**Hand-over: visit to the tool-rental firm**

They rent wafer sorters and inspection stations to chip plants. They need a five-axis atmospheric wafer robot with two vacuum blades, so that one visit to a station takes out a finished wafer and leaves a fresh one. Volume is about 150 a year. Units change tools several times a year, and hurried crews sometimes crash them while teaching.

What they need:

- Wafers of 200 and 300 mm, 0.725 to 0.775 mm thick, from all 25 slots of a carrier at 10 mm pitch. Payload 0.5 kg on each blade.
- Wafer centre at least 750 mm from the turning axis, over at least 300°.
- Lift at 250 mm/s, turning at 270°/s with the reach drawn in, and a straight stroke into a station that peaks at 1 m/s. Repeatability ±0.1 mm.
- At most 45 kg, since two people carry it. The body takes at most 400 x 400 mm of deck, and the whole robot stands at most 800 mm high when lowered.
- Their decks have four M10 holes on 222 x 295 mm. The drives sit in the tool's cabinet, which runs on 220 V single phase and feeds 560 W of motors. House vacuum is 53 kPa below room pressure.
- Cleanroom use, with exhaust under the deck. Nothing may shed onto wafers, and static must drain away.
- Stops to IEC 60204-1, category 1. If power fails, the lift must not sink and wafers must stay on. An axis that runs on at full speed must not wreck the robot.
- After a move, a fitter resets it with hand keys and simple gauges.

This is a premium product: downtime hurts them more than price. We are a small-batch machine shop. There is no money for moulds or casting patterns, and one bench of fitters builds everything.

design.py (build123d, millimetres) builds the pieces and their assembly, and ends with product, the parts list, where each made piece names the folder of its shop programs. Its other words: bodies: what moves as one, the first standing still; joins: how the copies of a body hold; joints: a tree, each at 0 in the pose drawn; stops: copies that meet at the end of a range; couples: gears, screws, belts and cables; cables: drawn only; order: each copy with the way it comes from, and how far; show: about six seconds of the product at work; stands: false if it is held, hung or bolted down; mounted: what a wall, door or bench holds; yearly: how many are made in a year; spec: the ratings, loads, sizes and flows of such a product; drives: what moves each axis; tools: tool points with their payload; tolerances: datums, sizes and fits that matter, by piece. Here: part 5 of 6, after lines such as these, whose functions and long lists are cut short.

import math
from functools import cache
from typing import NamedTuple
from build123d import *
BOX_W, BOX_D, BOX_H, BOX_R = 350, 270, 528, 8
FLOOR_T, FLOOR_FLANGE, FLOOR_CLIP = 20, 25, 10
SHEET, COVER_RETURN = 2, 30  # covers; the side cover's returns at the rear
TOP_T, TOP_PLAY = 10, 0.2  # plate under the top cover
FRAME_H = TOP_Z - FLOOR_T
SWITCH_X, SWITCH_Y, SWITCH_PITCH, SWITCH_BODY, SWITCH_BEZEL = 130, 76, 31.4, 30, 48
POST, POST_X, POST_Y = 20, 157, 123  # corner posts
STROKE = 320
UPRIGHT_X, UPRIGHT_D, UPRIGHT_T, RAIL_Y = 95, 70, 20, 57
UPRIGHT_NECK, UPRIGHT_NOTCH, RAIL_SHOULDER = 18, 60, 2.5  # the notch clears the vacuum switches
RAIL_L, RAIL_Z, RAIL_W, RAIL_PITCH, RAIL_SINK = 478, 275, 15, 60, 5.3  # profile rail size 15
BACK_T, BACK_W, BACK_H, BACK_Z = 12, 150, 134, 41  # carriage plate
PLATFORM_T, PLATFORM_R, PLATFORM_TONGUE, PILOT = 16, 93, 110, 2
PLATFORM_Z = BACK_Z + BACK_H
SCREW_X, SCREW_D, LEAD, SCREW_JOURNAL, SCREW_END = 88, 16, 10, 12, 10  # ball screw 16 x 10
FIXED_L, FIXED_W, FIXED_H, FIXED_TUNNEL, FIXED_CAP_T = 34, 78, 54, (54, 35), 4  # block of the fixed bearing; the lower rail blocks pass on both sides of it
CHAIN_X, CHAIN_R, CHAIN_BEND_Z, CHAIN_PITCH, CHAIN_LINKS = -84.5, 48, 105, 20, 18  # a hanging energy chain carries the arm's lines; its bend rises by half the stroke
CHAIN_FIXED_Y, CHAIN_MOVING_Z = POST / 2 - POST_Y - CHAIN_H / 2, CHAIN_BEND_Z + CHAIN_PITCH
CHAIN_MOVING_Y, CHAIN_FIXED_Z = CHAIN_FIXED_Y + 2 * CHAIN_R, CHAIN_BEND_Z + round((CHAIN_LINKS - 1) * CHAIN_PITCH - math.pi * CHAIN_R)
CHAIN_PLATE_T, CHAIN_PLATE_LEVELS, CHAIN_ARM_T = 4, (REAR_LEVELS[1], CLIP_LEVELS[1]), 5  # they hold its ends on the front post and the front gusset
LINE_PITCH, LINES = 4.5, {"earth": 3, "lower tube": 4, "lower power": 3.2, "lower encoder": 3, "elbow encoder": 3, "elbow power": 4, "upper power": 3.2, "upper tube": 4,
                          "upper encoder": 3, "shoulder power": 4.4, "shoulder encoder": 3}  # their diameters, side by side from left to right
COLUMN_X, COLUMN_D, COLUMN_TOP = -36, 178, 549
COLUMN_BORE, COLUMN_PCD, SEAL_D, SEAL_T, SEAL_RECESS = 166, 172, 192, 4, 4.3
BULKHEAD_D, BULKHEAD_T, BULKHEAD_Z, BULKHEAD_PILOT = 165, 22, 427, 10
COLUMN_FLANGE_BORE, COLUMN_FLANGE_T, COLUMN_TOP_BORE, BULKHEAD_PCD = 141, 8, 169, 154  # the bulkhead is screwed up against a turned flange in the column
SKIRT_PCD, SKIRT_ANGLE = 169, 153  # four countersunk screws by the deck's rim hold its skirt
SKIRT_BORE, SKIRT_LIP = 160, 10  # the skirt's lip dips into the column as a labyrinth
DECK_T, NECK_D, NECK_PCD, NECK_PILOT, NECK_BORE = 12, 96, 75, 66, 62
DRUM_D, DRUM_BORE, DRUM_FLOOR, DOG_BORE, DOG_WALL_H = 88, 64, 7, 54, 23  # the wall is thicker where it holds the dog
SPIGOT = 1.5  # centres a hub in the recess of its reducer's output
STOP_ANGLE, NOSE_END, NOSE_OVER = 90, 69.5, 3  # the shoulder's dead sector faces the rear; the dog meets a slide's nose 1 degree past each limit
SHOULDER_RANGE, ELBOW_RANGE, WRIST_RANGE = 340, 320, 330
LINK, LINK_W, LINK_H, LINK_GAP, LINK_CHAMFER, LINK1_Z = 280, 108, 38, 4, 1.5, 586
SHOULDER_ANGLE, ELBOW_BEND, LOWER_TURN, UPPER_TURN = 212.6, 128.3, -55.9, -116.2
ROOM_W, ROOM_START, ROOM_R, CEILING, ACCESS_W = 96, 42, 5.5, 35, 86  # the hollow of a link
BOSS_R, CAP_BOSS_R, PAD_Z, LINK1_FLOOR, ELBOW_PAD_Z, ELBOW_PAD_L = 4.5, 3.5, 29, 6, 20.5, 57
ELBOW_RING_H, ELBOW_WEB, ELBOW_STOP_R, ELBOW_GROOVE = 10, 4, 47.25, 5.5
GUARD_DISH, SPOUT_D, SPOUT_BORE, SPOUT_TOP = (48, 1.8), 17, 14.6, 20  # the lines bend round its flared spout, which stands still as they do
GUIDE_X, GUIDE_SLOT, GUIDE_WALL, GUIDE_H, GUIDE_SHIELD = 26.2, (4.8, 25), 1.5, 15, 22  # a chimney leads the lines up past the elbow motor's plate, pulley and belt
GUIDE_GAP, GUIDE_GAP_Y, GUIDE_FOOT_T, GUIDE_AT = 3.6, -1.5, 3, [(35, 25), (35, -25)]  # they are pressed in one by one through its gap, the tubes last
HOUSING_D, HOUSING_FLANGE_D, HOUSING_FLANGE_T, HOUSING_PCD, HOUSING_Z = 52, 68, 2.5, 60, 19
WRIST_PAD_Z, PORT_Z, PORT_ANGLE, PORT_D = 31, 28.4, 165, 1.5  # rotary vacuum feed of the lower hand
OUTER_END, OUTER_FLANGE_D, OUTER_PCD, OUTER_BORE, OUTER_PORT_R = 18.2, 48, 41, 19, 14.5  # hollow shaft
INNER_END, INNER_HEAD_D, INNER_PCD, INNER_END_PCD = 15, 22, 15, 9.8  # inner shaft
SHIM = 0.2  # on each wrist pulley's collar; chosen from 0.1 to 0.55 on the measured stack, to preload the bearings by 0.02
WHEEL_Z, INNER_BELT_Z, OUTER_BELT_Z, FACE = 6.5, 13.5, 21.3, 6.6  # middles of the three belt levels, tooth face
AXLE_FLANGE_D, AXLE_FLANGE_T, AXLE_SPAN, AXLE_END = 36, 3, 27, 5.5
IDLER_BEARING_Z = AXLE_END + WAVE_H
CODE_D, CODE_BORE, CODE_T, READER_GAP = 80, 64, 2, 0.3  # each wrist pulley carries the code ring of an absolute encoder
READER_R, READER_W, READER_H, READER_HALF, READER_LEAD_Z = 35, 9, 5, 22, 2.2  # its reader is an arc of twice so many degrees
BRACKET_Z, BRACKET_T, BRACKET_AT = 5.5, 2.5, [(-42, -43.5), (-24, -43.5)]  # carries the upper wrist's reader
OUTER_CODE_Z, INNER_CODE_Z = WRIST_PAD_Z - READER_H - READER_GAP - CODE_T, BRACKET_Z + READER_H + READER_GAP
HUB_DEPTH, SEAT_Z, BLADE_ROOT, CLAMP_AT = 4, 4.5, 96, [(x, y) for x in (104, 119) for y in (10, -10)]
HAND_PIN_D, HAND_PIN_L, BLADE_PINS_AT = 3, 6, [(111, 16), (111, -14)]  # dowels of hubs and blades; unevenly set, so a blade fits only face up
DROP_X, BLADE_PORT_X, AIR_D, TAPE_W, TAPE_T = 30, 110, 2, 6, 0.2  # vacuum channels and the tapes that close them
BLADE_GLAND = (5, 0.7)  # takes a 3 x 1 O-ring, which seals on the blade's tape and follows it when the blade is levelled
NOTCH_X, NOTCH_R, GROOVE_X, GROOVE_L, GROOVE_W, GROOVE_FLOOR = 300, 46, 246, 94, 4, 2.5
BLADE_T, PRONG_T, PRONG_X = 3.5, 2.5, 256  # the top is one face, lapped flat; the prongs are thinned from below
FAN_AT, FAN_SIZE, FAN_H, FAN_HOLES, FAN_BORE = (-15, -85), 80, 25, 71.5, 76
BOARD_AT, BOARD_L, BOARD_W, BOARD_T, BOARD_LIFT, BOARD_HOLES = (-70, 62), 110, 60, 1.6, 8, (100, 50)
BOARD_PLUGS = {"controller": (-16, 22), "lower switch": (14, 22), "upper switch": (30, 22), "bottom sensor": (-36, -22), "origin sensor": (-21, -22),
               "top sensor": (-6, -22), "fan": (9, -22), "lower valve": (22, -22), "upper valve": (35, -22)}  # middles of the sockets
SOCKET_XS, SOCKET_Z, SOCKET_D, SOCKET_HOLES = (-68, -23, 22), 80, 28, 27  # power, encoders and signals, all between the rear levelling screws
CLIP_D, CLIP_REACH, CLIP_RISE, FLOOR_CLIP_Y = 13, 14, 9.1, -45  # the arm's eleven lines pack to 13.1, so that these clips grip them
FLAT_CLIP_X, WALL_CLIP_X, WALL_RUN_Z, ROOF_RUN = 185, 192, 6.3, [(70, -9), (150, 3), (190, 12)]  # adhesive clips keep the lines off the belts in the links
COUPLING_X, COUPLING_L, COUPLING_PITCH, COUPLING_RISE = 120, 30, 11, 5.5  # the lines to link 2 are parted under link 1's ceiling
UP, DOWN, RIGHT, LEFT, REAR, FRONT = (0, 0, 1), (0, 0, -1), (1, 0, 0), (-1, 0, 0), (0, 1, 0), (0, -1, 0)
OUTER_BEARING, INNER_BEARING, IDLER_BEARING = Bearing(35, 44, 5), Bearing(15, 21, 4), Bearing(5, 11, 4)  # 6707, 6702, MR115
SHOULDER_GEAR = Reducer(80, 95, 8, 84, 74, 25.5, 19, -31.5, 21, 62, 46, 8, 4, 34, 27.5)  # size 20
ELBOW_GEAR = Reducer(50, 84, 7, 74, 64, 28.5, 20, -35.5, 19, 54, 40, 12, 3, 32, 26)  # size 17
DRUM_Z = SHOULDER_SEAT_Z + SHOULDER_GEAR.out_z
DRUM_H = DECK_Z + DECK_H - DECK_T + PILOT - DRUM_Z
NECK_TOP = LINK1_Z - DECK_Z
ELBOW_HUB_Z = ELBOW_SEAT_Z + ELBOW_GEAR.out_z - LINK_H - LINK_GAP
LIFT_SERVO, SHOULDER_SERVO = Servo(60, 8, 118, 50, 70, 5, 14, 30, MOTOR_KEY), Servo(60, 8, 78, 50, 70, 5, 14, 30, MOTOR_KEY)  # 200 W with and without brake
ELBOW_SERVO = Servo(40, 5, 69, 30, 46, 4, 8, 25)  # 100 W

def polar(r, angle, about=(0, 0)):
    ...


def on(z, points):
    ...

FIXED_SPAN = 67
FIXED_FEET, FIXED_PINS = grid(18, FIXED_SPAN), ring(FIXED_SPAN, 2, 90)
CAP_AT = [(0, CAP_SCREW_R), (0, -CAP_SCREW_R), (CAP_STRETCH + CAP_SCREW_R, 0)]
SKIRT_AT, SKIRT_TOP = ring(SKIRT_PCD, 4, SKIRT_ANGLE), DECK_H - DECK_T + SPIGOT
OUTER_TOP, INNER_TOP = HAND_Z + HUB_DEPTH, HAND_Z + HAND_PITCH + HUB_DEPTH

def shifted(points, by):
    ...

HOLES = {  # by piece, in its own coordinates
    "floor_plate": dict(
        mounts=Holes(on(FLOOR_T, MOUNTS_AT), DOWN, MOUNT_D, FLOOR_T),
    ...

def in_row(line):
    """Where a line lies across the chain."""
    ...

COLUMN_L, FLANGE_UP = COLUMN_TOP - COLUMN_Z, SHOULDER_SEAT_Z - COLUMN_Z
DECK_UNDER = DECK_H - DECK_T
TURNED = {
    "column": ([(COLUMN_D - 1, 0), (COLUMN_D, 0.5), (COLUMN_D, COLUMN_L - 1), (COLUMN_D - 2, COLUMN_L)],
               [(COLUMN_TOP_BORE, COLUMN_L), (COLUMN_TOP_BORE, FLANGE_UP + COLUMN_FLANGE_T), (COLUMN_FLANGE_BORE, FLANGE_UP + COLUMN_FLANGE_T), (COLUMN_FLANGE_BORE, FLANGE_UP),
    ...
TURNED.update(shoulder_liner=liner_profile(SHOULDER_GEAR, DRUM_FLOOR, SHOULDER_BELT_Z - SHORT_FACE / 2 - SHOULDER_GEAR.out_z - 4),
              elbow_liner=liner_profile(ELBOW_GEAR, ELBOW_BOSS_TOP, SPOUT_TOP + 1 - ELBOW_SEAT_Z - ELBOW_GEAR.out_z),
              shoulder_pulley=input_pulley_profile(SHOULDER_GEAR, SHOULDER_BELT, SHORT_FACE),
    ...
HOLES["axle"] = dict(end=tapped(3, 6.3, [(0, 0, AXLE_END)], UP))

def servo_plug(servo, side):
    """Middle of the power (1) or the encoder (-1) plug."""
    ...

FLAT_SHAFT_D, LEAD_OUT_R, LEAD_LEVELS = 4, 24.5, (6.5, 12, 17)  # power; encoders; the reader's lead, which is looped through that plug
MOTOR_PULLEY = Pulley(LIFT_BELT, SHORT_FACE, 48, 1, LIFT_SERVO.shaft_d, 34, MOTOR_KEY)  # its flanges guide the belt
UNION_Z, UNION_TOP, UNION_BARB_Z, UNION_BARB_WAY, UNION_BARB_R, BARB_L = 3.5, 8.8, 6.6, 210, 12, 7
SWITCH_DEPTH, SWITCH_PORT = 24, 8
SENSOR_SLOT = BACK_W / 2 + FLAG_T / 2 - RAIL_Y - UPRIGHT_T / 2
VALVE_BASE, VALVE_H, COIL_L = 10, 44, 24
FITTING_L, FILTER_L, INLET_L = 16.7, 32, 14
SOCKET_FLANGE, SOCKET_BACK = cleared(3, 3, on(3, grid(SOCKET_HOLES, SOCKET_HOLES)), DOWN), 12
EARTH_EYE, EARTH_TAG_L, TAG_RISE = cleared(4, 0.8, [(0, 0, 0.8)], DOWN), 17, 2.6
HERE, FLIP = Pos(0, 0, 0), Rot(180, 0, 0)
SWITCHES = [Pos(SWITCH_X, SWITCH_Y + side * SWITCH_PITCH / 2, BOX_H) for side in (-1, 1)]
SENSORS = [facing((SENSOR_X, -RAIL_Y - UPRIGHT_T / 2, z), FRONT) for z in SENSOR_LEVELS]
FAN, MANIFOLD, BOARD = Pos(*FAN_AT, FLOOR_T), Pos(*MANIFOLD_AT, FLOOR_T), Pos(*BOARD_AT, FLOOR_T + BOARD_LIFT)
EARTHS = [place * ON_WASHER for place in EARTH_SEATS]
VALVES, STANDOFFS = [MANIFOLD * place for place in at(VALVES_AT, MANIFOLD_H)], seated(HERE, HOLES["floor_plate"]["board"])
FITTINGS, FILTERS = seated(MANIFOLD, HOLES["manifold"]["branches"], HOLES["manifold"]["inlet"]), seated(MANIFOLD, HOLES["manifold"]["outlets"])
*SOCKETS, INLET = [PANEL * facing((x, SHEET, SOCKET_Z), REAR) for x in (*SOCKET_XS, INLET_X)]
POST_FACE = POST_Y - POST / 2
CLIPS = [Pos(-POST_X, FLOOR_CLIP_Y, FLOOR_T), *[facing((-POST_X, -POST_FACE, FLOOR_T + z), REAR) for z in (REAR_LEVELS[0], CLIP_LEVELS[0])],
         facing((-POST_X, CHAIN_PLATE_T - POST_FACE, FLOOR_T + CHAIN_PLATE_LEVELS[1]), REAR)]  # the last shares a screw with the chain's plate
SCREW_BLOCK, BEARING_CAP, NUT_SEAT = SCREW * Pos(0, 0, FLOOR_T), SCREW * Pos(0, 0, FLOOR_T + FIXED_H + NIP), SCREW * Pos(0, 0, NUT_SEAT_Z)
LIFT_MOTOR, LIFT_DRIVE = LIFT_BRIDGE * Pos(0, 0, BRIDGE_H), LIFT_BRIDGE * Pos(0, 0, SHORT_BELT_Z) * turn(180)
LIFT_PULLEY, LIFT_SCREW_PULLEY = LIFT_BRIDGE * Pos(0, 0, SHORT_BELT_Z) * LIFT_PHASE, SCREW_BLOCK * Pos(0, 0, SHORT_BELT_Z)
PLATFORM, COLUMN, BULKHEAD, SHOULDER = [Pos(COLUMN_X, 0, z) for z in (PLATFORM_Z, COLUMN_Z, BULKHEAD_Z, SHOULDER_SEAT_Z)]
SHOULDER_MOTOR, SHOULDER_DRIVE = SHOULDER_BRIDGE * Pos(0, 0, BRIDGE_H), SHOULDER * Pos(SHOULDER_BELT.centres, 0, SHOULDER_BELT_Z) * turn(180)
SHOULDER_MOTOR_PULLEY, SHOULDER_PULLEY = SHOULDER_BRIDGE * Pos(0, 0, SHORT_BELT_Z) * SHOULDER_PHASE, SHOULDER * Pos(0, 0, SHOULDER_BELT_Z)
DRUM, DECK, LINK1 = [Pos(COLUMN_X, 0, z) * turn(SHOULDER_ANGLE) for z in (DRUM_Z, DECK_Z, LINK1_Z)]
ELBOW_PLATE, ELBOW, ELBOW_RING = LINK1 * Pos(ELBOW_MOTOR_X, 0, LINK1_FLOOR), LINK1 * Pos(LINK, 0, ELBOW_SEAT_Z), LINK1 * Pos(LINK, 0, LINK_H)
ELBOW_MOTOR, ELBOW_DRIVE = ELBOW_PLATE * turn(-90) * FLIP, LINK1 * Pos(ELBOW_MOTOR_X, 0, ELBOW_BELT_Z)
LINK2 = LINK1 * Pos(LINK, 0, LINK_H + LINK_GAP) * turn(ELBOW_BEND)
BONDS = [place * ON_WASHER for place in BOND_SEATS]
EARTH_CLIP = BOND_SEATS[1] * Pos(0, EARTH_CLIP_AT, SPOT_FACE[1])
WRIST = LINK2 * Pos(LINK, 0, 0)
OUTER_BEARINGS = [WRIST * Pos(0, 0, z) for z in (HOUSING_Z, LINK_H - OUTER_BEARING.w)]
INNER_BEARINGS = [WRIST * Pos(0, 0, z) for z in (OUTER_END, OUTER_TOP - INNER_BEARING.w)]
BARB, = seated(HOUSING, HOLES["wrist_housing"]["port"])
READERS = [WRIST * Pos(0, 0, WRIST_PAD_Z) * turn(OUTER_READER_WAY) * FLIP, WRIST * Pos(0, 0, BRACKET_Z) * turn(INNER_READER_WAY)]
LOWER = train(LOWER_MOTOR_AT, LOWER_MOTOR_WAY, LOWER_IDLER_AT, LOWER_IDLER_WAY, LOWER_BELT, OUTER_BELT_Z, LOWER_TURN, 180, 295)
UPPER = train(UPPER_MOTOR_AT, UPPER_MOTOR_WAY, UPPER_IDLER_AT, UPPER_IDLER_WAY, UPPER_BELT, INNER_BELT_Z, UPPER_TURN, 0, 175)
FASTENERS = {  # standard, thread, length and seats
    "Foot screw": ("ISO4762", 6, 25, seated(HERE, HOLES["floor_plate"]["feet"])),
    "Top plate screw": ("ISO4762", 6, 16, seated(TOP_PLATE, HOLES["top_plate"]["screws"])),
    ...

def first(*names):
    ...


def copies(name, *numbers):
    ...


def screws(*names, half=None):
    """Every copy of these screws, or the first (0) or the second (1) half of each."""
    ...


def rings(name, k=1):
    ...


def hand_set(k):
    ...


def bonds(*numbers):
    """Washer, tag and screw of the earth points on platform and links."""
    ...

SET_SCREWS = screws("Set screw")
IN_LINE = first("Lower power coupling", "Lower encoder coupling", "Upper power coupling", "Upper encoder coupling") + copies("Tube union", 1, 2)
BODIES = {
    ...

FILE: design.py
    "lift rotor": first("Lift motor rotor", "Motor pulley", "Motor key") + [SET_SCREWS[1]],
    "carriage": first("Ball nut", "Nut seat", "Carriage plate", "Sensor flag", "Platform", "Column", "Bulkhead", "Column dowel", "Bulkhead dowel", "Shoulder slide",
                      "Shoulder reducer housing", "Shoulder motor case", "Shoulder belt", "Chain arm", "Chain end") + ["Motor bridge-2", "Tube clip-4"] + bonds(1, 2)
    + copies("Rail block", 1, 2, 3, 4) + copies("Gusset", 1, 2) + copies("Shoulder buffer", 1, 2) + copies("Line clamp", 3, 4)
    + screws("Ball nut screw", "Nut seat screw", "Block screw", "Gusset screw", "Platform screw", "Flag screw", "Column screw", "Bulkhead screw", "Shoulder reducer screw")
    + screws("Chain arm screw", "Moving end screw", "Moving clamp screw") + screws("Bridge screw", "Motor screw", half=1),
    "shoulder rotor": ["Shoulder motor rotor-1", "Motor pulley-2", "Motor key-2", SET_SCREWS[2]],
    "shoulder input": first("Shoulder reducer input", "Shoulder pulley") + screws("Shoulder pulley screw"),
    "link 1": first("Shoulder reducer output", "Drum", "Dog", "Shoulder liner", "Deck", "Deck skirt", "Link dowel", "Link 1", "Lid 1", "Cap", "Elbow motor plate",
                    "Elbow motor case", "Elbow belt", "Elbow ring", "Elbow slide", "Elbow reducer housing", "Flat clip", "Pulley guard", "Line guide")
    + copies("Elbow plate washer", 1, 2) + copies("Elbow buffer", 1, 2) + IN_LINE + bonds(3, 4) + screws("Guide screw")
    + screws("Drum screw", "Deck screw", "Link screw", "Elbow motor screw", "Elbow plate screw", "Elbow reducer screw", "Guard screw") + screws("Lid screw", "Cap screw", half=0),
    "elbow rotor": first("Elbow motor rotor", "Elbow motor pulley") + [SET_SCREWS[3]],
    "elbow input": first("Elbow reducer input", "Elbow pulley") + screws("Elbow pulley screw"),
    "link 2": first("Elbow reducer output", "Elbow liner", "Link 2", "Lid 2", "Lower motor belt", "Upper motor belt", "Lower wrist belt", "Upper wrist belt",
                    "Lower axle", "Upper axle", "Wrist housing", "Barb", "Union housing", "Reader bracket") + ["Cap-2"] + copies("Tube clip", 1, 2, 3)
    + copies("Idler bearing inner ring", 1, 2, 3, 4) + bonds(5) + screws("Lower reader screw", "Upper reader screw", "Bracket screw")
    + [copy for name in ("Wrist motor plate", "Wrist motor case", "Idler washer", "Idler spring", "Lower wrist bearing outer ring", "Shaft seal", "Encoder reader")
       for copy in copies(name, 1, 2)]
    + screws("Elbow hub screw", "Wrist motor screw", "Wrist plate screw", "Axle screw", "Idler screw", "Housing screw") + screws("Lid screw", "Cap screw", half=1),
    "lower rotor": ["Wrist motor rotor-1", "Pinion-1"],
    "upper rotor": ["Wrist motor rotor-2", "Pinion-2"],
    "lower idler": ["Lower idler-1"] + copies("Idler bearing outer ring", 1, 2),
    "upper idler": ["Upper idler-1"] + copies("Idler bearing outer ring", 3, 4),
    "lower hand": first("Outer shaft", "Outer pulley", "Outer shim", "Lower hand", "Lower hand cover", "Lower hub tape") + hand_set(0) + screws("Outer pulley screw", "Lower hub screw")
    + [copy for name in ("Lower wrist bearing inner ring", "Upper wrist bearing outer ring") for copy in copies(name, 1, 2)],
    "upper hand": first("Inner shaft", "Inner pulley", "Inner shim", "Union stem", "Upper hand", "Upper hand cover", "Upper hub tape") + copies("Wrist pin", 1, 2) + hand_set(1)
    + screws("Inner pulley screw", "Upper hub screw") + copies("Upper wrist bearing inner ring", 1, 2),
}

JOINS = [
    *[[dowel, "Floor plate-1", "press"] for dowel in copies("Upright dowel", 1, 2, 3, 4) + copies("Frame dowel", 1, 2, 3, 4, 5)],
    *[[f"Frame dowel-{k + 5}", f"Upright-{k}", "press"] for k in (1, 2)],
    *[[f"Hand dowel-{k}", host, "press"] for k, host in enumerate(first("Outer shaft", "Inner shaft", "Lower hand", "Lower hand", "Upper hand", "Upper hand"), 1)],
    *[[seal, "Wrist housing-1", "press"] for seal in copies("Shaft seal", 1, 2)],
    ["Column dowel-1", "Platform-1", "press"], ["Bulkhead dowel-1", "Bulkhead-1", "press"], ["Dog-1", "Drum-1", "press"], ["Link dowel-1", "Deck-1", "press"],
    ["Shoulder liner-1", "Drum-1", "press"], ["Elbow liner-1", "Link 2-1", "press"],
    *[[f"Idler bearing outer ring-{k}", host, "press"] for k, host in enumerate(first("Lower idler", "Lower idler", "Upper idler", "Upper idler"), 1)],
    *[[pin, host, "press"] for pin in copies("Wrist pin", 1, 2) for host in first("Inner shaft", "Inner pulley")],
    ["Lower wrist bearing inner ring-2", "Outer shaft-1", "press"], ["Upper wrist bearing inner ring-2", "Inner shaft-1", "press"],
    *[[f"Pinion-{k}", f"Wrist motor rotor-{k}", "glue"] for k in (1, 2)],  # retaining compound; the flats carry the torque
    ["Code ring-1", "Outer pulley-1", "glue"], ["Code ring-2", "Inner pulley-1", "glue"],
    *[[f"{joint} buffer-{k}", host, "glue"] for joint, host in (("Shoulder", "Bulkhead-1"), ("Elbow", "Link 1-1")) for k in (1, 2)],
    *[[holder, "Link 1-1", "glue"] for holder in ["Flat clip-1", *IN_LINE]],
    *[[copy, "Link 2-1", "glue"] for copy in copies("Tube clip", 1, 2, 3)], ["Tube clip-4", "Platform-1", "glue"],
    *[[f"Vacuum switch-{k}", "Top cover-1", "snap"] for k in (1, 2)],
    ["Lower hub tape-1", "Lower hand-1", "glue"], ["Upper hub tape-1", "Upper hand-1", "glue"], ["Hand tape-1", "Lower hand-1", "glue"], ["Hand tape-2", "Upper hand-1", "glue"],
    *[[f"Blade tape-{k}", f"Blade-{k}", "glue"] for k in (1, 2)],
]


def hinge(name, on_body, moves, frame, span=None, middle=0):
    joint = {"name": name, "type": "hinge", "on": on_body, "moves": moves, "at": list(frame.position), "axis": UP}
    return {**joint, "range": [round(middle - span / 2, 1), round(middle + span / 2, 1)]} if span else joint

JOINTS = [
    {"name": "lift", "type": "slide", "on": "frame", "moves": "carriage", "at": [UPRIGHT_X - RAIL_W, 0, BACK_Z + BACK_H / 2], "axis": UP, "range": [0, STROKE]},
    hinge("shoulder", "carriage", "link 1", DRUM, SHOULDER_RANGE, STOP_ANGLE + 180 - SHOULDER_ANGLE),
    hinge("elbow", "link 1", "link 2", ELBOW, ELBOW_RANGE, -ELBOW_BEND),
    hinge("lower wrist", "link 2", "lower hand", OUTER_BEARINGS[1], WRIST_RANGE, -LOWER_TURN),
    hinge("upper wrist", "link 2", "upper hand", INNER_BEARINGS[1], WRIST_RANGE, -UPPER_TURN),
    *[hinge(body, on_body, body, frame) for body, on_body, frame in [
        ("lift screw", "frame", BEARING_CAP), ("lift rotor", "frame", LIFT_MOTOR), ("shoulder input", "carriage", SHOULDER), ("shoulder rotor", "carriage", SHOULDER_MOTOR),
        ("elbow input", "link 1", ELBOW), ("elbow rotor", "link 1", ELBOW_MOTOR), ("lower idler", "link 2", LOWER.bearings[1]), ("lower rotor", "link 2", LOWER.rotor),
        ("upper idler", "link 2", UPPER.bearings[1]), ("upper rotor", "link 2", UPPER.rotor)]],
]

COUPLES = [
    {"follows": "lift screw", "drive": "lift", "ratio": -360 / LEAD, "between": first("Ball screw", "Ball nut"), "unit": True},
    *[{"follows": f"{name.lower()} input", "drive": name.lower(), "ratio": -gear.ratio, "between": first(f"{name} reducer input", f"{name} reducer output"), "unit": True}
      for name, gear in (("Shoulder", SHOULDER_GEAR), ("Elbow", ELBOW_GEAR))],
    *[{"follows": follows, "drive": drive, "between": between, "belt": f"{belt} belt-1"} for follows, drive, between, belt in [
        ("lift rotor", "lift screw", ["Motor pulley-1", "Screw pulley-1"], "Lift"),
        ("shoulder rotor", "shoulder input", ["Motor pulley-2", "Shoulder pulley-1"], "Shoulder"),
        ("elbow rotor", "elbow input", ["Elbow motor pulley-1", "Elbow pulley-1"], "Elbow"),
        ("lower idler", "lower wrist", ["Lower idler-1", "Outer pulley-1"], "Lower wrist"),
        ("lower rotor", "lower idler", ["Pinion-1", "Lower idler-1"], "Lower motor"),
        ("upper idler", "upper wrist", ["Upper idler-1", "Inner pulley-1"], "Upper wrist"),
        ("upper rotor", "upper idler", ["Pinion-2", "Upper idler-1"], "Upper motor")]],
]

# The hinges' peaks are limits set in the drives, within what the reducers and the wrists' belts bear. The rated torques hold up to the motors' 3000 rpm;
# shoulder and elbow reach their top speeds, at 3600 and 5100 rpm, only in the middle of a move. A loaded arm swings at top speed only when it is drawn in.
DRIVES = [
    {"joint": "lift", "by": first("Lift motor case", "Lift motor rotor"), "rated": 340, "peak": 1000, "speed": 250, "brake": True},
    {"joint": "shoulder", "by": first("Shoulder motor case", "Shoulder motor rotor"), "rated": 34, "peak": 74, "speed": 270, "brake": False},
    {"joint": "elbow", "by": first("Elbow motor case", "Elbow motor rotor"), "rated": 13, "peak": 30, "speed": 500, "brake": False},
    *[{"joint": joint, "by": [f"Wrist motor case-{k}", f"Wrist motor rotor-{k}"], "rated": 2, "peak": 4.5, "speed": 270, "brake": False}
      for k, joint in ((1, "lower wrist"), (2, "upper wrist"))],
]


# ---- Cables and tubes

POWER, SIGNAL, EARTH_LEAD, TUBE, LEAD_D, TUBE_D = "orange rubber", "green rubber", "#9acd32 rubber", "#5aa7e0 plastic", 2.5, 4
ARM_D, THIN_D = 3, 2  # the lines beyond the couplings; the earth lead of link 2 and the readers' leads
TRUNK_X, TRUNK_Y, TRUNK_Z, TRUNK_TOP = CLIP_REACH - POST_X, CLIP_RISE - POST_FACE, FLOOR_T + CLIP_RISE, 410
TRUNK = {"earth": (-4.4, 2.4), "lower tube": (4.3, 1.5), "lower encoder": (2.3, 4.5), "lower power": (-4.9, -0.7), "elbow encoder": (0.8, 1.6), "elbow power": (-1.5, 4.3),
         "upper power": (1.1, -4.8), "upper tube": (3.8, -2.4), "upper encoder": (-2, 0.3), "shoulder power": (-2.5, -3.6), "shoulder encoder": (0.5, -1.4)}  # in a clip
SOCKET_Y, SOCKET_LEVEL, PLUG_Z = BOX_D / 2 + SHEET - SOCKET_BACK, FLOOR_T + SOCKET_Z, FLOOR_T + BOARD_LIFT + BOARD_T + 7
BUNDLE_R, ELBOW_BUNDLE_R = 6.3, 3.7  # rings of the lines in the two liners
UNDER_Z, OVER_Z, LOOP_Z = 4.2, CEILING - 1.7, LINK_H - 2.4  # under the pulley's guard; under a link's ceiling; under link 2's cap
SLACK = [(-60, -25, 240), (-45, 45, 290)]  # a bow in the column, by which the elbow motor's leads reach above link 1 to be plugged in


def corners(body, frame, *points):
    return [(body, (frame * Pos(*point)).position) for point in points]


def fixed(*points):
    return corners("frame", HERE, *points)


def bent(radius, path):
    """The points and headings of a run with rounded corners."""
    headings = [(b - a).normalized() for (_, a), (_, b) in zip(path, path[1:])]
    points = [(*path[0], headings[0])]
    for (body, corner), before, after in zip(path[1:], headings, headings[1:]):
        back = max(radius * math.tan(math.radians(before.get_angle(after)) / 2), 0.5)
        points += [(body, corner - before * back, before), (body, corner + after * back, after)]
    return [[body, [round(v, 2) for v in point], [round(v, 4) for v in way]] for body, point, way in points + [(*path[-1], headings[-1])]]


def cable(d, finish, *runs):
    """Its bends are of a little over three diameters, and between two runs it hangs free."""
    return {"d": d, "finish": finish, "through": [point for run in runs for point in bent(3.15 * d, run)]}


def from_socket(k, u, v):
    lane, z = 106 - 14 * k - u, SOCKET_LEVEL + v - 4
    return fixed((SOCKET_XS[k] + u, SOCKET_Y, z), (SOCKET_XS[k] + u, lane, z), (TRUNK_X + u, lane, z), (TRUNK_X + u, 60, z), (TRUNK_X + u, -15, TRUNK_Z + v))


def from_filter(k, u, v):
    x, y, z = (FILTERS[k] * Pos(0, 0, FILTER_L)).position
    return fixed((x, y, z), (x, 14 - 5 * k, z), (TRUNK_X + 40, 14 - 5 * k, z), (TRUNK_X + u, -20, TRUNK_Z + v))


def to_arm(line, *onward):
    """Along the floor, up the front post, down through the fixed clamp and the chain, and up through the moving clamp and the platform."""
    owner, _, use = line.rpartition(" ")
    (u, v), d, x = TRUNK[line], LINES[line], CHAIN_X + in_row(line)
    finish = {"earth": EARTH_LEAD, "power": POWER, "encoder": SIGNAL, "tube": TUBE}[use]
    source = from_filter(owner == "upper", u, v) if use == "tube" else from_socket(use == "encoder", u, v)
    levels, top, bottom = [clip.position.Z for clip in CLIPS], TRUNK_TOP + in_row(line), CHAIN_BEND_Z - CHAIN_R
    trunk = source + fixed(*[(TRUNK_X + u, TRUNK_Y + v, z) for z in (TRUNK_Z + v, levels[2] + 15)], *[(TRUNK_X + u, TRUNK_Y + v + CHAIN_PLATE_T, z) for z in (CHAIN_FIXED_Z - 10, top)],
                           (x, CHAIN_FIXED_Y, top), (x, CHAIN_FIXED_Y, CHAIN_FIXED_Z))
    loop = corners("carriage", Pos(x, 0), *[(0, CHAIN_FIXED_Y, z) for z in (CHAIN_BEND_Z + 1, bottom)], *[(0, CHAIN_MOVING_Y, z) for z in (bottom, CHAIN_BEND_Z + 1)])
    riser = corners("carriage", Pos(x, CHAIN_MOVING_Y), (0, 0, CHAIN_MOVING_Z), (0, 0, BONDS[0].position.Z + TAG_RISE if use == "earth" else PLATFORM_Z + 35))
    return {"d": d, "finish": finish, "through": bent(3.15 * d, trunk) + bent(CHAIN_R - 0.5, loop) + bent(3.15 * d, sum(onward, riser))}


def into_tag(body, tag, lead=20):
    return corners(body, tag, (0, EARTH_TAG_L + lead, TAG_RISE), (0, EARTH_TAG_L, TAG_RISE))


def in_bundle(r, angle):
    return polar(r, angle + SHOULDER_ANGLE)


def through_shoulder(angle):
    r, liner_end = BUNDLE_R, DRUM_Z + TURNED["shoulder_liner"][0][0][1]
    return (corners("carriage", Pos(COLUMN_X, 0), (*in_bundle(r, angle), 350), (*in_bundle(r, angle), liner_end + 4))
            + corners("link 1", DRUM, (*polar(r, angle), 0), (*polar(r, angle), 18)))


def through_guide(row, aside):
    """Up the guide, and over the belt past the boss of the cap's screw."""
    return corners("link 1", LINK1, (GUIDE_X, row, -72), (GUIDE_X, row, OVER_Z - 2), (CAP_AT[2][0] - 8, aside, OVER_Z - 2), (CAP_AT[2][0] + 8, aside, OVER_Z - 2))


def through_elbow(row, angle, fan, loop):
    """It slides in the clip, dips under the guard, climbs spout and liner, untwisted when the arm is straight, and lies in a loose loop under the cap."""
    u, v = polar(ELBOW_BUNDLE_R, angle)
    return (corners("link 1", LINK1, (FLAT_CLIP_X - 11, row, OVER_Z), (FLAT_CLIP_X + 11, row, OVER_Z), (LINK - 44, row, UNDER_Z), *on(UNDER_Z, shifted([*fan, (u, v)], (LINK, 0))),
                    (LINK + u, v, SPOUT_TOP + 4)) + corners("link 2", LINK2, (u, v, 16), *on(LOOP_Z, [(u, v), *loop])))


class Lane(NamedTuple):
    """The way of a line to the lower wrist; the upper wrist's is its mirror image. Its angle in the shoulder's bundle; its rows in the guide, beside the cap's boss,
    at its coupling and in the flat clip; its angle in the elbow's bundle, its way there under the guard, and its loop."""
    use: str
    angle: float
    rows: tuple
    elbow: float
    fan: list
    loop: list


TUBE_LANE = Lane("tube", 20, (2.05, 6.5, 0.5 * COUPLING_PITCH, 2.6), 130, [(-22, 6)], [(-29, 12), (-21, 29), (-2, 36.5), (14, 33)])
POWER_LANE = Lane("power", 56, (5.7, 11, 1.5 * COUPLING_PITCH, 5.7), 82, [(-26, 15), (-10, 21)], [(-17, 20), (-5, 32), (12, 30)])
ENCODER_LANE = Lane("encoder", 88, (8.85, 15, 2.5 * COUPLING_PITCH, 8.8), 34, [(-26, 19), (-8, 26), (9, 22)], [(-7, 22), (11, 26)])


def wrist_line(wrist, lane, *onward):
    """One length ends at its coupling. The next is loose fine-stranded FEP cores in a PTFE braid, or soft urethane tube, and no jacketed cable: free from the coupling to
    link 2's room, it lets the elbow's 160 degrees shear a core's skin by 0.7 % even if they gather in 200 mm, less than torsion cable bears at 180 degrees a metre."""
    side = 1 if wrist == "lower" else -1
    (guide, aside, y, row), (fan, loop) = [side * row for row in lane.rows], [[(x, side * y) for x, y in way] for way in (lane.fan, lane.loop)]
    x0, x1, z = COUPLING_X - COUPLING_L / 2, COUPLING_X + COUPLING_L / 2, CEILING - COUPLING_RISE
    before = to_arm(f"{wrist} {lane.use}", through_shoulder(side * lane.angle), through_guide(GUIDE_GAP_Y + guide, aside), corners("link 1", LINK1, (x0 - 8, y, z), (x0, y, z)))
    behind = corners("link 1", LINK1, (x1, y, z), (x1 + 8, y, z)) + through_elbow(row, side * lane.elbow, fan, loop)
    return [before, cable(ARM_D, before["finish"], sum(onward, behind))]


def into_wrist_motor(drive, z, *way, lead=19):
    return corners("link 2", LINK2, *way) + corners("link 2", drive.case, (LEAD_OUT_R + lead, 0, z), (LEAD_OUT_R, 0, z))


def reader_lead(reader, drive, lead, *way):
    end = polar(READER_R, -READER_HALF)
    out = corners("link 2", reader, *on(READER_LEAD_Z, [end, polar(10, -READER_HALF - 90, end)]))
    return cable(THIN_D, SIGNAL, out + into_wrist_motor(drive, LEAD_LEVELS[2], *way, lead=lead))


def into_servo(body, frame, servo, side, lead=35):
    plug = servo_plug(servo, side)
    return corners(body, frame, plug + (0, 0, 8 + lead), plug + (0, 0, 8))


def into_board(socket, z):
    x, y = shifted([BOARD_PLUGS[socket]], BOARD_AT)[0]
    return fixed((x, y, z), (x, y, PLUG_Z))


def lift_lead(d, finish, k, side):
    x, y, z = (LIFT_MOTOR * Pos(servo_plug(LIFT_SERVO, side) + (0, 5, 0))).position
    socket, lane, height = SOCKET_XS[k] + 8, 84 + 6 * k, SOCKET_LEVEL + 7
    return cable(d, finish, fixed((socket, SOCKET_Y, height), (socket, lane, height), (80, lane, height), (x, lane + 22, z), (x, y, z)))


def sensor_lead(k, socket):
    x, y, z = (SENSORS[k] * Pos(4, 0, SENSOR_SLOT)).position
    lane, low, plug = x + 12 + 3 * k, FLOOR_T + 3, BOARD_AT[0] + BOARD_PLUGS[socket][0]
    return cable(LEAD_D, "grey rubber", fixed((x, y, z), (lane, y, z), (lane, y - 4 - 3 * k, low), (40 - 3 * k, y - 4 - 3 * k, low), (40 - 3 * k, -22 - 3 * k, low),
                                              (plug, -22 - 3 * k, low), (plug, 21, low), (plug, 21, 50)) + into_board(socket, 50))


def switch_tube(k):
    (x, y, z), (_, port_y, port_z) = (FITTINGS[k] * Pos(0, 0, FITTING_L)).position, (SWITCHES[k] * Pos(0, 0, -SWITCH_DEPTH - SWITCH_PORT)).position
    lane, height = 120 + 5 * k, 94 - 6 * k
    return cable(TUBE_D, TUBE, fixed((x, y, z), (x, y, height), (50, 84, height), (SWITCH_X, lane, height), (SWITCH_X, lane, 470 + 8 * k), (SWITCH_X, port_y, 470 + 8 * k),
                                     (SWITCH_X, port_y, port_z)))


def switch_lead(k, socket):
    x, y, z = (SWITCHES[k] * Pos(10, 0, -SWITCH_DEPTH)).position
    lane, height = 114 + 4 * k, 146 + 4 * k
    return cable(3, "grey rubber", fixed((x, y, z), (x, y, 474 + 8 * k), (x, lane, 474 + 8 * k), (x, lane, height), (40, lane, height), (0, 70, 125 + 4 * k)) + into_board(socket, 85))


def pair(start, socket, z):
    """Two single wires from a coil or fan to their socket."""
    return [cable(1.5, finish, [(body, point + (side, 0, 0)) for body, point in start + into_board(socket, z)]) for side, finish in ((1, "red rubber"), (-1, "black rubber"))]


def valve_leads(k, socket):
    x, y, z = (VALVES[k] * Pos(5, -COIL_L / 2, VALVE_H - 6)).position
    return pair(fixed((x, y, z), (x, 60 - 5 * k, z)), socket, z)


LOW_LEAD, HIGH_LEAD, WALL_Y = *LEAD_LEVELS[:2], 1.7 - ROOM_W / 2
INLET_END, MANIFOLD_INLET = (INLET * Pos(0, 0, -INLET_L)).position, (FITTINGS[2] * Pos(0, 0, FITTING_L)).position
CABLES = [
    lift_lead(5, POWER, 0, 1), lift_lead(4, SIGNAL, 1, -1),
    *[to_arm(f"shoulder {use}", into_servo("carriage", SHOULDER_MOTOR, SHOULDER_SERVO, side, 35 + 8 * side)) for use, side in (("power", 1), ("encoder", -1))],
    *[to_arm(f"elbow {use}", corners("carriage", Pos(COLUMN_X, 3 * side, -3 * side), *SLACK), through_shoulder(angle), into_servo("link 1", ELBOW_MOTOR, ELBOW_SERVO, side, 14))
      for use, angle, side in (("power", 200, 1), ("encoder", 160, -1))],
    *wrist_line("lower", POWER_LANE, into_wrist_motor(LOWER, LOW_LEAD, (38, -4, LOOP_Z - 1), (52, -13, OVER_Z), (66, -14, OVER_Z))),
    *wrist_line("lower", ENCODER_LANE, into_wrist_motor(LOWER, HIGH_LEAD, (35, -6, LOOP_Z - 1), (50, -16.5, OVER_Z), (66, -18, OVER_Z))),
    *wrist_line("upper", POWER_LANE, into_wrist_motor(UPPER, LOW_LEAD, (42, -26, OVER_Z), (62, -27, OVER_Z))),
    *wrist_line("upper", ENCODER_LANE, into_wrist_motor(UPPER, HIGH_LEAD, (42, -22, OVER_Z), (62, -23, OVER_Z))),
    *wrist_line("lower", TUBE_LANE, corners("link 2", LINK2, (41, -2, LOOP_Z - 1), (54, -9.5, OVER_Z), *on(OVER_Z, shifted(ROOF_RUN, (0, -1.1))), (218, 15, OVER_Z)),
                corners("link 2", BARB, (0, 0, BARB_L + 12), (0, 0, BARB_L))),
    *wrist_line("upper", TUBE_LANE,
                corners("link 2", LINK2, (42, -30, OVER_Z), (62, -33, OVER_Z), *on(WALL_RUN_Z - 1.1, [(88, -38), (140, -38), (165, WALL_Y), (WALL_CLIP_X + 10, WALL_Y)])),
                corners("link 2", WRIST, *[(*polar(r, UNION_BARB_WAY), UNION_BARB_Z) for r in (62, UNION_BARB_R)])),
    reader_lead(READERS[0], LOWER, 5, (236, 24, OVER_Z - 4), (214, 19, OVER_Z), *on(OVER_Z, shifted(ROOF_RUN[:0:-1], (0, 1.6))), (102, -2.6, OVER_Z)),
    reader_lead(READERS[1], UPPER, 14, *on(WALL_RUN_Z + 1.6, [(220, -36), (WALL_CLIP_X + 10, WALL_Y), (163, WALL_Y), (140, -36), (112, -36)])),
    cable(TUBE_D, TUBE, fixed(INLET_END, *[(INLET_END.X + dx, MANIFOLD_INLET.Y, z) for dx, z in ((0, INLET_END.Z), (24, 60), (24, MANIFOLD_INLET.Z))], MANIFOLD_INLET)),
    switch_tube(0), switch_tube(1), switch_lead(0, "lower switch"), switch_lead(1, "upper switch"), *valve_leads(0, "lower valve"), *valve_leads(1, "upper valve"),
    sensor_lead(0, "bottom sensor"), sensor_lead(1, "origin sensor"), sensor_lead(2, "top sensor"),
    *pair(corners("frame", FAN, (-25, FAN_SIZE / 2, FAN_H - 5), (-25, FAN_SIZE / 2 + 20, FAN_H - 5)), "fan", 56),
    cable(5, "grey rubber", fixed((SOCKET_XS[2], SOCKET_Y, SOCKET_LEVEL), (SOCKET_XS[2], 104, SOCKET_LEVEL), (-12, 104, 84)) + into_board("controller", 76)),
    *[cable(3, EARTH_LEAD, fixed((SOCKET_XS[0] + u, SOCKET_Y, SOCKET_LEVEL + v), (SOCKET_XS[0] + u, y, SOCKET_LEVEL + v)) + into_tag("frame", tag))
      for tag, u, v, y in zip(EARTHS, (-9, 7), (-8, -10), (114, 108))],
    to_arm("earth", into_tag("carriage", BONDS[0], 48)),
    cable(3, EARTH_LEAD, into_tag("carriage", BONDS[1], 2)[::-1] + corners("carriage", EARTH_CLIP, (0, -7, 1.7), (0, 17, 1.7), (0, 17, 35), (-25, -25, 100)) + through_shoulder(120)
          + through_guide(GUIDE_SLOT[1] / 2 - 2.1, 20) + into_tag("link 1", BONDS[2], 8)),
    cable(THIN_D, EARTH_LEAD, into_tag("link 1", BONDS[3], 4)[::-1] + corners("link 1", LINK1, (160, 22, 24), (163, 2, 26))
          + through_elbow(0, 180, [], [(-34, 0), (-34, 20), (-19, 35), (2, 40.5)]) + into_tag("link 2", BONDS[4], 8)),
]


# ---- Sizes that are held closer than ISO 2768-mK; a bore is named by a point on its axis


def held(datums, *features):
    return {"general": "ISO 2768-mK", "datums": [list(point) for point in datums], "features": [{"at": list(point), **band} for point, band in features]}


def pins(*groups, position=0.025):
    """Dowel holes, reamed to their drawn size."""
    return [(Vector(p) + Vector(holes.way) * 1.5, {"size": "JS7", "position": position}) for holes in groups for p in holes.at]


def idler_sizes(belt_z):
    seats = ((IDLER_BEARING_Z, 1), (belt_z + FACE / 2, -1))
    return held([(0, 22, WHEEL_Z - FACE / 2), (0, 0, IDLER_BEARING_Z + 2)], *[((0, 0, z + way * 2), {**RACE, "size": "JS6"}) for z, way in seats],
                *[((0, IDLER_BEARING.d / 2 - 0.4, z + way * IDLER_BEARING.w), {"place": 0.03}) for z, way in seats])


def axle_sizes(belt_z):
    return held([(0, 10, PAD_Z)], ((0, IDLER_BEARING.bore / 2, IDLER_BEARING_Z + 2), JOURNAL),
                ((0, IDLER_BEARING.land / 2 - 0.4, belt_z + FACE / 2), {"place": 0.03}), ((0, IDLER_BEARING.bore / 2 - 0.6, AXLE_END), {"place": 0.03}))


def liner_sizes(name):
    (tube, bottom), _, _, _, (head, top), (flange, _), _ = TURNED[name][0]
    return held([(0, (head + flange) / 4, top), (0, head / 2, top - 1.5)], ((0, head / 2, top - 1.5), {"size": "js7", "ra": 0.8}),
                ((0, tube / 2, bottom + 5), {"size": "js10", "position": 0.1}))


def input_pulley_sizes(name):
    _, (_, (bore, top), (_, web), (passage, _), _) = TURNED[name]
    return held([(*polar((bore + passage) / 4, 30), web), (0, 0, top - 1)], ((0, 0, top - 1), {"size": "H7", "ra": 0.8}))


def wrist_pulley_sizes(bearing, bearing_z, shaft_end, r, code_z):
    """r is a radius on the face that meets the shaft's end."""
    return held([(0, r, shaft_end), (bearing.bore / 2 + 0.015, 0, shaft_end + 0.3)], ((0, (bearing.bore + bearing.land) / 4, bearing_z - SHIM), STACKED),
                ((bearing.bore / 2 + 0.015, 0, shaft_end + 0.3), {"size": "H7"}), ((0, (CODE_D + CODE_BORE) / 4, code_z), {"place": 0.03}))


H7_IN_PLACE, STACKED = {"size": "H7", "position": 0.05, "ra": 0.8}, {"place": 0.02}
JOURNAL, RACE = {"size": "js6", "ra": 0.4}, {"size": "H7", "position": 0.025, "ra": 0.8}  # shaft and seat of a thin bearing
HUB_PILOT, REGISTER = {"size": "js7", "position": 0.03}, {"size": "H7", "position": 0.03}  # a spigot and its recess
PARALLEL = {"place": 0.015}  # a turned face that sets the plane of the blades: so it is parallel to its datum within 0.03
LAPPED = {"place": 0.01, "ra": 0.4}  # the face on which a wafer seals
TOLERANCES = {
    "Link 1": held([(-40, 0, 0), (0, 0, PILOT / 2)], ((0, 0, PILOT / 2), {"size": "H7"}), ((LINK, 0, LINK_H - 4), {**H7_IN_PLACE, "position": 0.06}),
                   ((*polar(ELBOW_GEAR.pcd / 2, 15, (LINK, 0)), LINK_H), {"place": 0.03})),
    "Link 2": held([(0, 24, ELBOW_HUB_Z), (0, (ELBOW_GEAR.recess - 0.05) / 2, ELBOW_HUB_Z - SPIGOT / 2)], ((LINK, 0, WRIST_PAD_Z + 3), H7_IN_PLACE),
                   ((0, (ELBOW_GEAR.recess - 0.05) / 2, ELBOW_HUB_Z - SPIGOT / 2), {"size": "js8"}), ((0, 0, ELBOW_HUB_Z + 3), H7_IN_PLACE),
                   ((LINK + HOUSING_PCD / 2, 0, LINK_H - HOUSING_FLANGE_T), {"place": 0.03}), ((LINK, READER_R, WRIST_PAD_Z), {"place": 0.05}),
                   ((LINK + (BRACKET_AT[0][0] + BRACKET_AT[1][0]) / 2, BRACKET_AT[0][1], BRACKET_Z), {"place": 0.05})),
    "Bulkhead": held([(55, 0, BULKHEAD_T), (0, 0, BULKHEAD_T / 2)], ((0, 0, BULKHEAD_T / 2), {"size": "H7"}), ((0, -BULKHEAD_D / 2, BULKHEAD_T - 4), {"size": "js8", "position": 0.05}),
                     *pins(HOLES["bulkhead"]["dowel"], position=0.05)),
    "Column": held([(*polar(COLUMN_PCD / 2, 15), 0), (*polar(COLUMN_D / 2, 15), 20)], ((*polar(COLUMN_D / 2, 15), 20), {"size": "h8"}),
                   ((0, 0, FLANGE_UP - BULKHEAD_PILOT / 2), {"size": "H8", "position": 0.05}), ((0, BULKHEAD_PCD / 2, FLANGE_UP), {"place": 0.025})),
    "Drum": held([(*polar(SHOULDER_GEAR.out_pcd / 2, 20), 0), (0, SHOULDER_GEAR.recess / 2, -SPIGOT / 2)], ((0, SHOULDER_GEAR.recess / 2, -SPIGOT / 2), {"size": "js7"}),
                 ((0, DRUM_D / 2, DRUM_H - 1), HUB_PILOT), ((0, 0, DRUM_FLOOR / 2), REGISTER), ((0, NECK_PCD / 2, DRUM_H), PARALLEL)),
    "Deck": held([(0, NECK_PCD / 2, DECK_UNDER + PILOT), (0, 0, DECK_UNDER + PILOT / 2)], ((0, 0, DECK_UNDER + PILOT / 2), {"size": "H7"}),
                 ((0, NECK_PILOT / 2, NECK_TOP + 0.7), HUB_PILOT), ((0, SKIRT_BORE / 2, SKIRT_TOP - 0.5), {"size": "js8"}), ((0, NECK_PCD / 2, NECK_TOP), PARALLEL)),
    "Deck skirt": held([(0, SKIRT_PCD / 2, SKIRT_TOP), (0, 0, SKIRT_TOP - 1)], ((0, 0, SKIRT_TOP - 1), {"size": "H8"})),
    "Elbow ring": held([(*polar(ELBOW_GEAR.pcd / 2, 15), 0)], ((*polar(ELBOW_GEAR.pcd / 2, 15), ELBOW_RING_H), PARALLEL), ((0, 0, ELBOW_RING_H / 2), {"size": "H10"})),
    "Shoulder liner": liner_sizes("shoulder_liner"), "Elbow liner": liner_sizes("elbow_liner"),
    "Shoulder pulley": input_pulley_sizes("shoulder_pulley"), "Elbow pulley": input_pulley_sizes("elbow_pulley"),
    "Wrist housing": held([(HOUSING_PCD / 2, 0, LINK_H - HOUSING_FLANGE_T), (HOUSING_D / 2, 0, WRIST_PAD_Z + 2)], ((HOUSING_D / 2, 0, WRIST_PAD_Z + 2), {"size": "js7"}),
                          *[feature for z, way in ((HOUSING_Z, 1), (LINK_H, -1)) for feature in [
                              ((0, 0, z + way * 2), RACE), ((OUTER_BEARING.d / 2 - 0.7, 0, z + way * OUTER_BEARING.w), STACKED),
                              ((0, 0, z + way * (OUTER_BEARING.w + 2)), {**RACE, "position": 0.03})]]),
    "Outer shaft": held([(0, OUTER_PORT_R, OUTER_TOP), (0, OUTER_BEARING.bore / 2, HOUSING_Z + 2)], ((0, OUTER_BEARING.bore / 2, HOUSING_Z + 2), JOURNAL),
                        ((0, OUTER_FLANGE_D / 2, OUTER_TOP - 2), HUB_PILOT), ((0, OUTER_BEARING.bore / 2 + 0.6, LINK_H), STACKED),
                        ((0, OUTER_PORT_R, OUTER_END), STACKED), *pins(HOLES["outer_shaft"]["pin"]),
                        *[feature for z, way in ((OUTER_END, 1), (OUTER_TOP, -1)) for feature in [
                            ((0, 0, z + way * 2), RACE), ((0, OUTER_BORE / 2 + 0.5, z + way * INNER_BEARING.w), STACKED)]]),
    "Inner shaft": held([(INNER_PCD / 2, 0, INNER_TOP), (0, INNER_BEARING.bore / 2, OUTER_END + 2)], ((0, INNER_BEARING.bore / 2, OUTER_END + 2), JOURNAL),
                        ((0, INNER_HEAD_D / 2, INNER_TOP - 2), HUB_PILOT), ((0, INNER_BEARING.bore / 2 + 0.5, OUTER_TOP), STACKED),
                        ((0, INNER_END_PCD / 2, INNER_END), STACKED), *pins(HOLES["inner_shaft"]["dowel"])),
    "Outer pulley": wrist_pulley_sizes(OUTER_BEARING, HOUSING_Z, OUTER_END, OUTER_PORT_R, OUTER_CODE_Z),
    "Inner pulley": wrist_pulley_sizes(INNER_BEARING, OUTER_END, INNER_END, INNER_END_PCD / 2, INNER_CODE_Z + CODE_T),
    "Lower idler": idler_sizes(OUTER_BELT_Z), "Upper idler": idler_sizes(INNER_BELT_Z),
    "Lower axle": axle_sizes(OUTER_BELT_Z), "Upper axle": axle_sizes(INNER_BELT_Z), "together": [["Inner pulley", "Inner shaft"]],
    **{f"{name} hand": held([(0, -r, HUB_DEPTH), (0, 0, HUB_DEPTH / 2)], ((0, 0, HUB_DEPTH / 2), {"size": "H7"}), ((BLADE_PORT_X, 6, SEAT_Z), STACKED),
                            ((BLADE_PORT_X, AIR_D, SEAT_Z - BLADE_GLAND[1]), STACKED), *pins(HOLES["hand"]["dowels"], HOLES[f"{name.lower()}_hand"]["pin"]))
       for name, r in (("Lower", OUTER_PORT_R), ("Upper", 9.5))},
    "Blade": held([(BLADE_PORT_X, 8, 0), (*BLADE_PINS_AT[0], BLADE_T / 2)], *pins(HOLES["blade"]["pins"]), ((GROOVE_X - 10, 0, BLADE_T), LAPPED),
                  ((BLADE_PORT_X, AIR_D, TAPE_T), STACKED)),
    # The rails and the ball screw are brought into line by dowels in floor plate and top plate; the nut's seat is tightened last, where the screw holds it
    "Floor plate": held([(0, 0, FLOOR_T), (*HOLES["floor_plate"]["pins"].at[0][:2], FLOOR_T - 2)], *pins(HOLES["floor_plate"]["pins"]),
                        *pins(HOLES["floor_plate"]["dowels"], position=0.03)[:2]),

    "Upright": held([(0, 0, FRAME_H / 2), (-RAIL_SHOULDER / 2, RAIL_W / 2, FRAME_H / 2)], *pins(HOLES["upright"]["pins"], HOLES["upright"]["dowel"], position=0.06),
                    ((UPRIGHT_D / 2, 0, 0), {"place": 0.05}), ((UPRIGHT_NECK - 3, 5, FRAME_H), {"place": 0.05})),
    "Screw block": held([(FIXED_L / 2 - 2, FIXED_SPAN / 2, 0), (*FIXED_PINS[0], 2)], ((0, 0, FIXED_H - 4), {**H7_IN_PLACE, "position": 0.03}), *pins(HOLES["screw_block"]["pins"])),
    "Top plate": held([(SCREW_X, 30, 0), (*HOLES["top_plate"]["pins"].at[0][:2], 2)], ((SCREW_X, 0, TOP_T / 2), {**H7_IN_PLACE, "position": 0.03}), *pins(HOLES["top_plate"]["pins"])),
}


# ---- Order of assembly


def put(way, travel, *names):
    return {"put": [name if name[0] == "@" or name.rsplit("-", 1)[-1].isdigit() else f"{name}-1" for name in names], "from": list(way), "travel": travel}


def start(*names):
    return {"put": put(UP, 0, *names)["put"]}


def laid(how, *names):
    return {**start(*names), "in_place": how}


def drive_in(names):
    """Steps for screws, each along its own axis."""
    steps = {}
    for copy in names:
        name, k = copy.rsplit("-", 1)
        _, m, length, places = FASTENERS[name.split(",")[0]]
        way = tuple(round(v, 4) + 0.0 for v in Plane(places[int(k) - 1]).z_dir)
        steps.setdefault((way, length + 2 * m + 8), []).append(copy)
    return [put(way, travel, *group) for (way, travel), group in steps.items()]


def fasten(*names, half=None):
    return drive_in(screws(*names, half=half))


def aside(name, way, travel, *steps):
    """A group that is built on the bench and then fitted."""
    return [{"group": name, "steps": list(steps)}, put(way, travel, f"@{name}")]


def out_of(frame):
    return [round(v, 4) + 0.0 for v in Plane(frame).z_dir]


def upright_steps(k):
    return [start(f"Upright-{k}"), put(LEFT, 30, f"Rail-{k}"), *fasten("Rail screw", half=k - 1), put(UP, 520, *copies("Rail block", 2 * k - 1, 2 * k))]


def motor_steps(name, k, frame):
    """frame is where its pulley stands."""
    return [start(f"{name} motor case", f"{name} motor rotor"), put(out_of(frame * MOTOR_PULLEY.key_seat), 12, f"Motor key-{k}"), put(out_of(frame * FLIP), 40, f"Motor pulley-{k}"),
            *drive_in([SET_SCREWS[k]])]


def foot_screws(*numbers):
    return drive_in(copies("Foot screw", *numbers))


def bond_steps(*numbers):
    return [put(out_of(BONDS[k - 1]), 35, copy) for k in numbers for copy in bonds(k)]


def wrist_drive_steps(name, k):
    """The axle's screws are run in loosely, and tightened through the wheel's holes once its belt is on."""
    return [put(DOWN, 40, f"{name} axle"), *fasten("Axle screw", half=k - 1),
            *aside(f"{name} idler", DOWN, 40, start(f"{name} idler"), put(UP, 15, *rings("Idler", 2 * k)), put(DOWN, 15, *rings("Idler", 2 * k - 1))),
            put(DOWN, 15, f"Idler spring-{k}"), put(DOWN, 15, f"Idler washer-{k}"), *fasten("Idler screw", half=k - 1)]


def wrist_motor_steps(name, k):
    return aside(f"{name} wrist motor", DOWN, 45, start(f"Wrist motor case-{k}", f"Wrist motor rotor-{k}"), put(DOWN, 20, f"Wrist motor plate-{k}"),
                 *fasten("Wrist motor screw", half=k - 1), put(DOWN, 15, f"Pinion-{k}"))


def hand_steps(name, k):
    return [put(UP, 30, f"Port seal-{k}", f"Hand dowel-{k}"),
            *aside(f"{name} hand", UP, 40, start(f"{name} hand"), put(UP, 10, f"{name} hub tape"), put(DOWN, 10, f"Hand tape-{k}"),
                   put(UP, 15, f"Port seal-{k + 2}", *copies("Hand dowel", 2 * k + 1, 2 * k + 2)),
                   *aside(f"{name} blade", UP, 15, start(f"Blade-{k}"), put(DOWN, 10, f"Blade tape-{k}")), put(UP, 15, f"Blade clamp-{k}"),
                   *fasten("Clamp screw", "Levelling screw", half=k - 1)),
            *fasten(f"{name} hub screw"), put(UP, 30, f"{name} hand cover"), *fasten("Hand cover screw", half=k - 1)]


# The floor plate lies in an open cradle, and each piece on it is dowelled and screwed as it is placed. The harness is laid as the work goes on: the shoulder motor is
# plugged and the arm's lines are drawn through its liner before it goes into the column; the elbow motor is plugged above link 1; the couplings are closed, and lid 1
# is fitted with the lift run up, once link 2 is on. Each belt is laid and pulled tight before the screws in its slots are. Last, the hinges are zeroed on their
# gauge pins and the blades are levelled against a dial gauge.
ORDER = [
    start("Floor plate"),
    put(UP, 30, *copies("Upright dowel", 1, 2, 3, 4), *copies("Frame dowel", 1, 2, 3, 4, 5), *copies("Standoff", 1, 2, 3, 4), *copies("Bottom buffer", 1, 2), "Fan", "Serrated washer"),
    put(UP, 30, "Junction board", "Earth tag", "P-clip"), *fasten("Fan screw", "Board screw"), *fasten("Earth screw", half=0), *drive_in(["Clip screw-1"]),
    *aside("manifold", UP, 70, start("Manifold"), put(UP, 20, "Orifice-1", "Orifice-2"), put(UP, 20, "Valve-1", "Valve-2"), *fasten("Valve screw"),
           put(UP, 60, "Push-in fitting-1", "Push-in fitting-2"), put(RIGHT, 20, "Push-in fitting-3"), put(FRONT, 20, "Filter-1", "Filter-2")), *fasten("Manifold screw"),
    *aside("ball screw", UP, 180, start("Ball screw", "Ball nut"), put(UP, 450, "Nut seat"), *fasten("Ball nut screw"),
           *aside("fixed bearing", DOWN, 70, start("Screw block"), put(UP, 25, *rings("Fixed")), put(UP, 15, "Bearing cap"), *fasten("Bearing cap screw")),
           put(DOWN, 50, "Lock nut"), put(RIGHT, 30, "Screw key"), put(DOWN, 40, "Screw pulley"), *drive_in([SET_SCREWS[0]])), *foot_screws(5, 6, 7, 8),
    # The belt is laid round the motor's pulley on the bench; with the bridge loose, its other end is passed through the well and lifted onto the screw's pulley
    put(UP, 520, "Motor bridge"), *aside("lift motor", UP, 520, *motor_steps("Lift", 1, LIFT_PULLEY)), *fasten("Motor screw", half=0),
    laid("threaded", "Lift belt"), *fasten("Bridge screw", half=0),
    *aside("rear upright", UP, 520, *upright_steps(1)), *foot_screws(1, 2),
    *aside("front upright", UP, 520, *upright_steps(2), put(FRONT, 30, *copies("Slot sensor", 1, 2, 3)), *fasten("Sensor screw")), *foot_screws(3, 4),
    put(UP, 520, "Post-1", "Post-2"), *foot_screws(9, 10),
    *aside("front left post", UP, 520, start("Post-3"), put(REAR, 30, "Chain plate"), put(REAR, 30, *copies("P-clip", 2, 3, 4)), *drive_in(copies("Clip screw", 2, 3)),
           *fasten("Chain plate screw")), *foot_screws(11),
    *aside("carriage", UP, 520,
           start("Carriage plate"), put(LEFT, 20, "Gusset-1", "Gusset-2"), *fasten("Gusset screw"), put(FRONT, 20, "Sensor flag"), *fasten("Flag screw"),
           put(UP, 20, "Platform"), *fasten("Platform screw"), put(UP, 20, "Column dowel", "Tube clip-4"), *bond_steps(1, 2),
           *aside("shoulder", UP, 30,
                  start("Bulkhead"), put(UP, 30, "Bulkhead dowel", "Shoulder slide"), put(UP, 30, *copies("Shoulder buffer", 1, 2)),
                  put(UP, 80, "Shoulder reducer housing", "Shoulder reducer input", "Shoulder reducer output"), *fasten("Shoulder reducer screw"),
                  put(DOWN, 20, "Shoulder pulley"), *fasten("Shoulder pulley screw"), put(DOWN, 50, "Motor bridge-2"),
                  *aside("shoulder motor", DOWN, 50, *motor_steps("Shoulder", 2, SHOULDER_MOTOR_PULLEY)), *fasten("Motor screw", half=1),
                  laid("threaded", "Shoulder belt"), *fasten("Bridge screw", half=1),
                  *aside("drum", UP, 100, start("Drum"), put(UP, 180, "Shoulder liner"), put(Plane(DRUM).x_dir, 30, "Dog")), *fasten("Drum screw"),
                  put(UP, 390, "Column"), *fasten("Bulkhead screw")),
           *fasten("Column screw")),
    put(LEFT, 260, *screws("Block screw", "Nut seat screw")), put(FRONT, 20, "Chain arm"), *fasten("Chain arm screw"),
    laid("threaded", "Energy chain", "Chain end"), *fasten("Fixed end screw", "Moving end screw"),
    *[put(way, 20, f"Line clamp-{k}") for k, way in enumerate((FRONT, FRONT, REAR, REAR), 1)], *fasten("Fixed clamp screw", "Moving clamp screw"),
    put(UP, 20, "Frame dowel-6", "Frame dowel-7"), put(UP, 560, "Side cover"), put(REAR, 20, *copies("Serrated washer", 3, 4)), *fasten("Side cover screw"),
    *aside("top plate", UP, 90, start("Top plate"), put(DOWN, 20, "Buffer-1", "Buffer-2"), put(UP, 20, "Handle-1", "Handle-2"), *fasten("Handle screw")),
    put(UP, 60, *rings("Floating")), laid("opened", "Circlip"), *fasten("Top plate screw"), put(UP, 70, "Column seal"), put(UP, 70, "Top cover"), *fasten("Top cover screw"),
    put(UP, 80, "Vacuum switch-1"), put(UP, 80, "Vacuum switch-2"),
    *aside("deck", UP, 70, start("Deck"), put(DOWN, 20, "Deck skirt"), *fasten("Deck screw"), put(UP, 40, "Link dowel")),
    *aside("link 1", UP, 80,
           start("Link 1"), put(DOWN, 40, "Flat clip", *IN_LINE), put(UP, 30, "Elbow slide"), put(UP, 30, *copies("Elbow buffer", 1, 2)), put(UP, 20, "Elbow ring"),
           put(UP, 50, "Elbow reducer housing", "Elbow reducer input", "Elbow reducer output"), *fasten("Elbow reducer screw"),
           put(DOWN, 30, "Elbow pulley"), *fasten("Elbow pulley screw")),
    *fasten("Link screw"),
    *aside("elbow motor", UP, 140, start("Elbow motor case", "Elbow motor rotor"), put(UP, 40, "Elbow motor plate"), *fasten("Elbow motor screw"),
           put(UP, 40, "Elbow motor pulley"), *drive_in([SET_SCREWS[3]])),
    laid("threaded", "Elbow belt"), put(UP, 35, *copies("Elbow plate washer", 1, 2)), *fasten("Elbow plate screw"), put(DOWN, 25, "Pulley guard"), *fasten("Guard screw"),
    put(UP, 40, "Line guide"), *fasten("Guide screw"),
    *aside("link 2", UP, 100,
           start("Link 2"), put(UP, 90, "Elbow liner"), put(DOWN, 40, *copies("Tube clip", 1, 2, 3)), *bond_steps(5),
           *aside("wrist", UP, 40, start("Outer shaft"), put(DOWN, 30, *rings("Lower wrist", 2)),
                  *aside("wrist housing", DOWN, 30, start("Wrist housing"), put(DOWN, 15, "Shaft seal-1"), put(UP, 15, "Shaft seal-2")),  # over a fitting cone
                  put(DOWN, 15, *rings("Lower wrist", 1)),
                  *aside("inner shaft", UP, 40, start("Inner shaft"), put(DOWN, 35, *rings("Upper wrist", 2))),  # pressed on by its inner ring, with the shaft's head on the anvil
                  put(DOWN, 15, *rings("Upper wrist", 1))),
           *fasten("Housing screw"), put(out_of(BARB), 8, "Barb"), put(DOWN, 40, "Encoder reader-1"), *fasten("Lower reader screw"),
           *wrist_motor_steps("Lower", 1), *wrist_motor_steps("Upper", 2),
           put(DOWN, 25, "Outer shim"), *aside("outer pulley", DOWN, 40, start("Outer pulley"), put(UP, 10, "Code ring-1")), *fasten("Outer pulley screw"),
           *wrist_drive_steps("Lower", 1), laid("threaded", "Lower wrist belt"),
           put(DOWN, 25, "Inner shim"), *aside("inner pulley", DOWN, 40, start("Inner pulley"), put(DOWN, 10, "Code ring-2")), *fasten("Inner pulley screw"),
           put(DOWN, 20, *copies("Wrist pin", 1, 2)), *wrist_drive_steps("Upper", 2), laid("threaded", "Upper wrist belt"),
           laid("threaded", "Lower motor belt", "Upper motor belt"), *fasten("Wrist plate screw"), put(DOWN, 30, "Union stem", "Union housing"),
           *aside("upper reader", DOWN, 20, start("Reader bracket"), put(UP, 10, "Encoder reader-2"), *fasten("Upper reader screw")), *fasten("Bracket screw"),
           put(DOWN, 40, "Lid 2"), *fasten("Lid screw", half=1)),
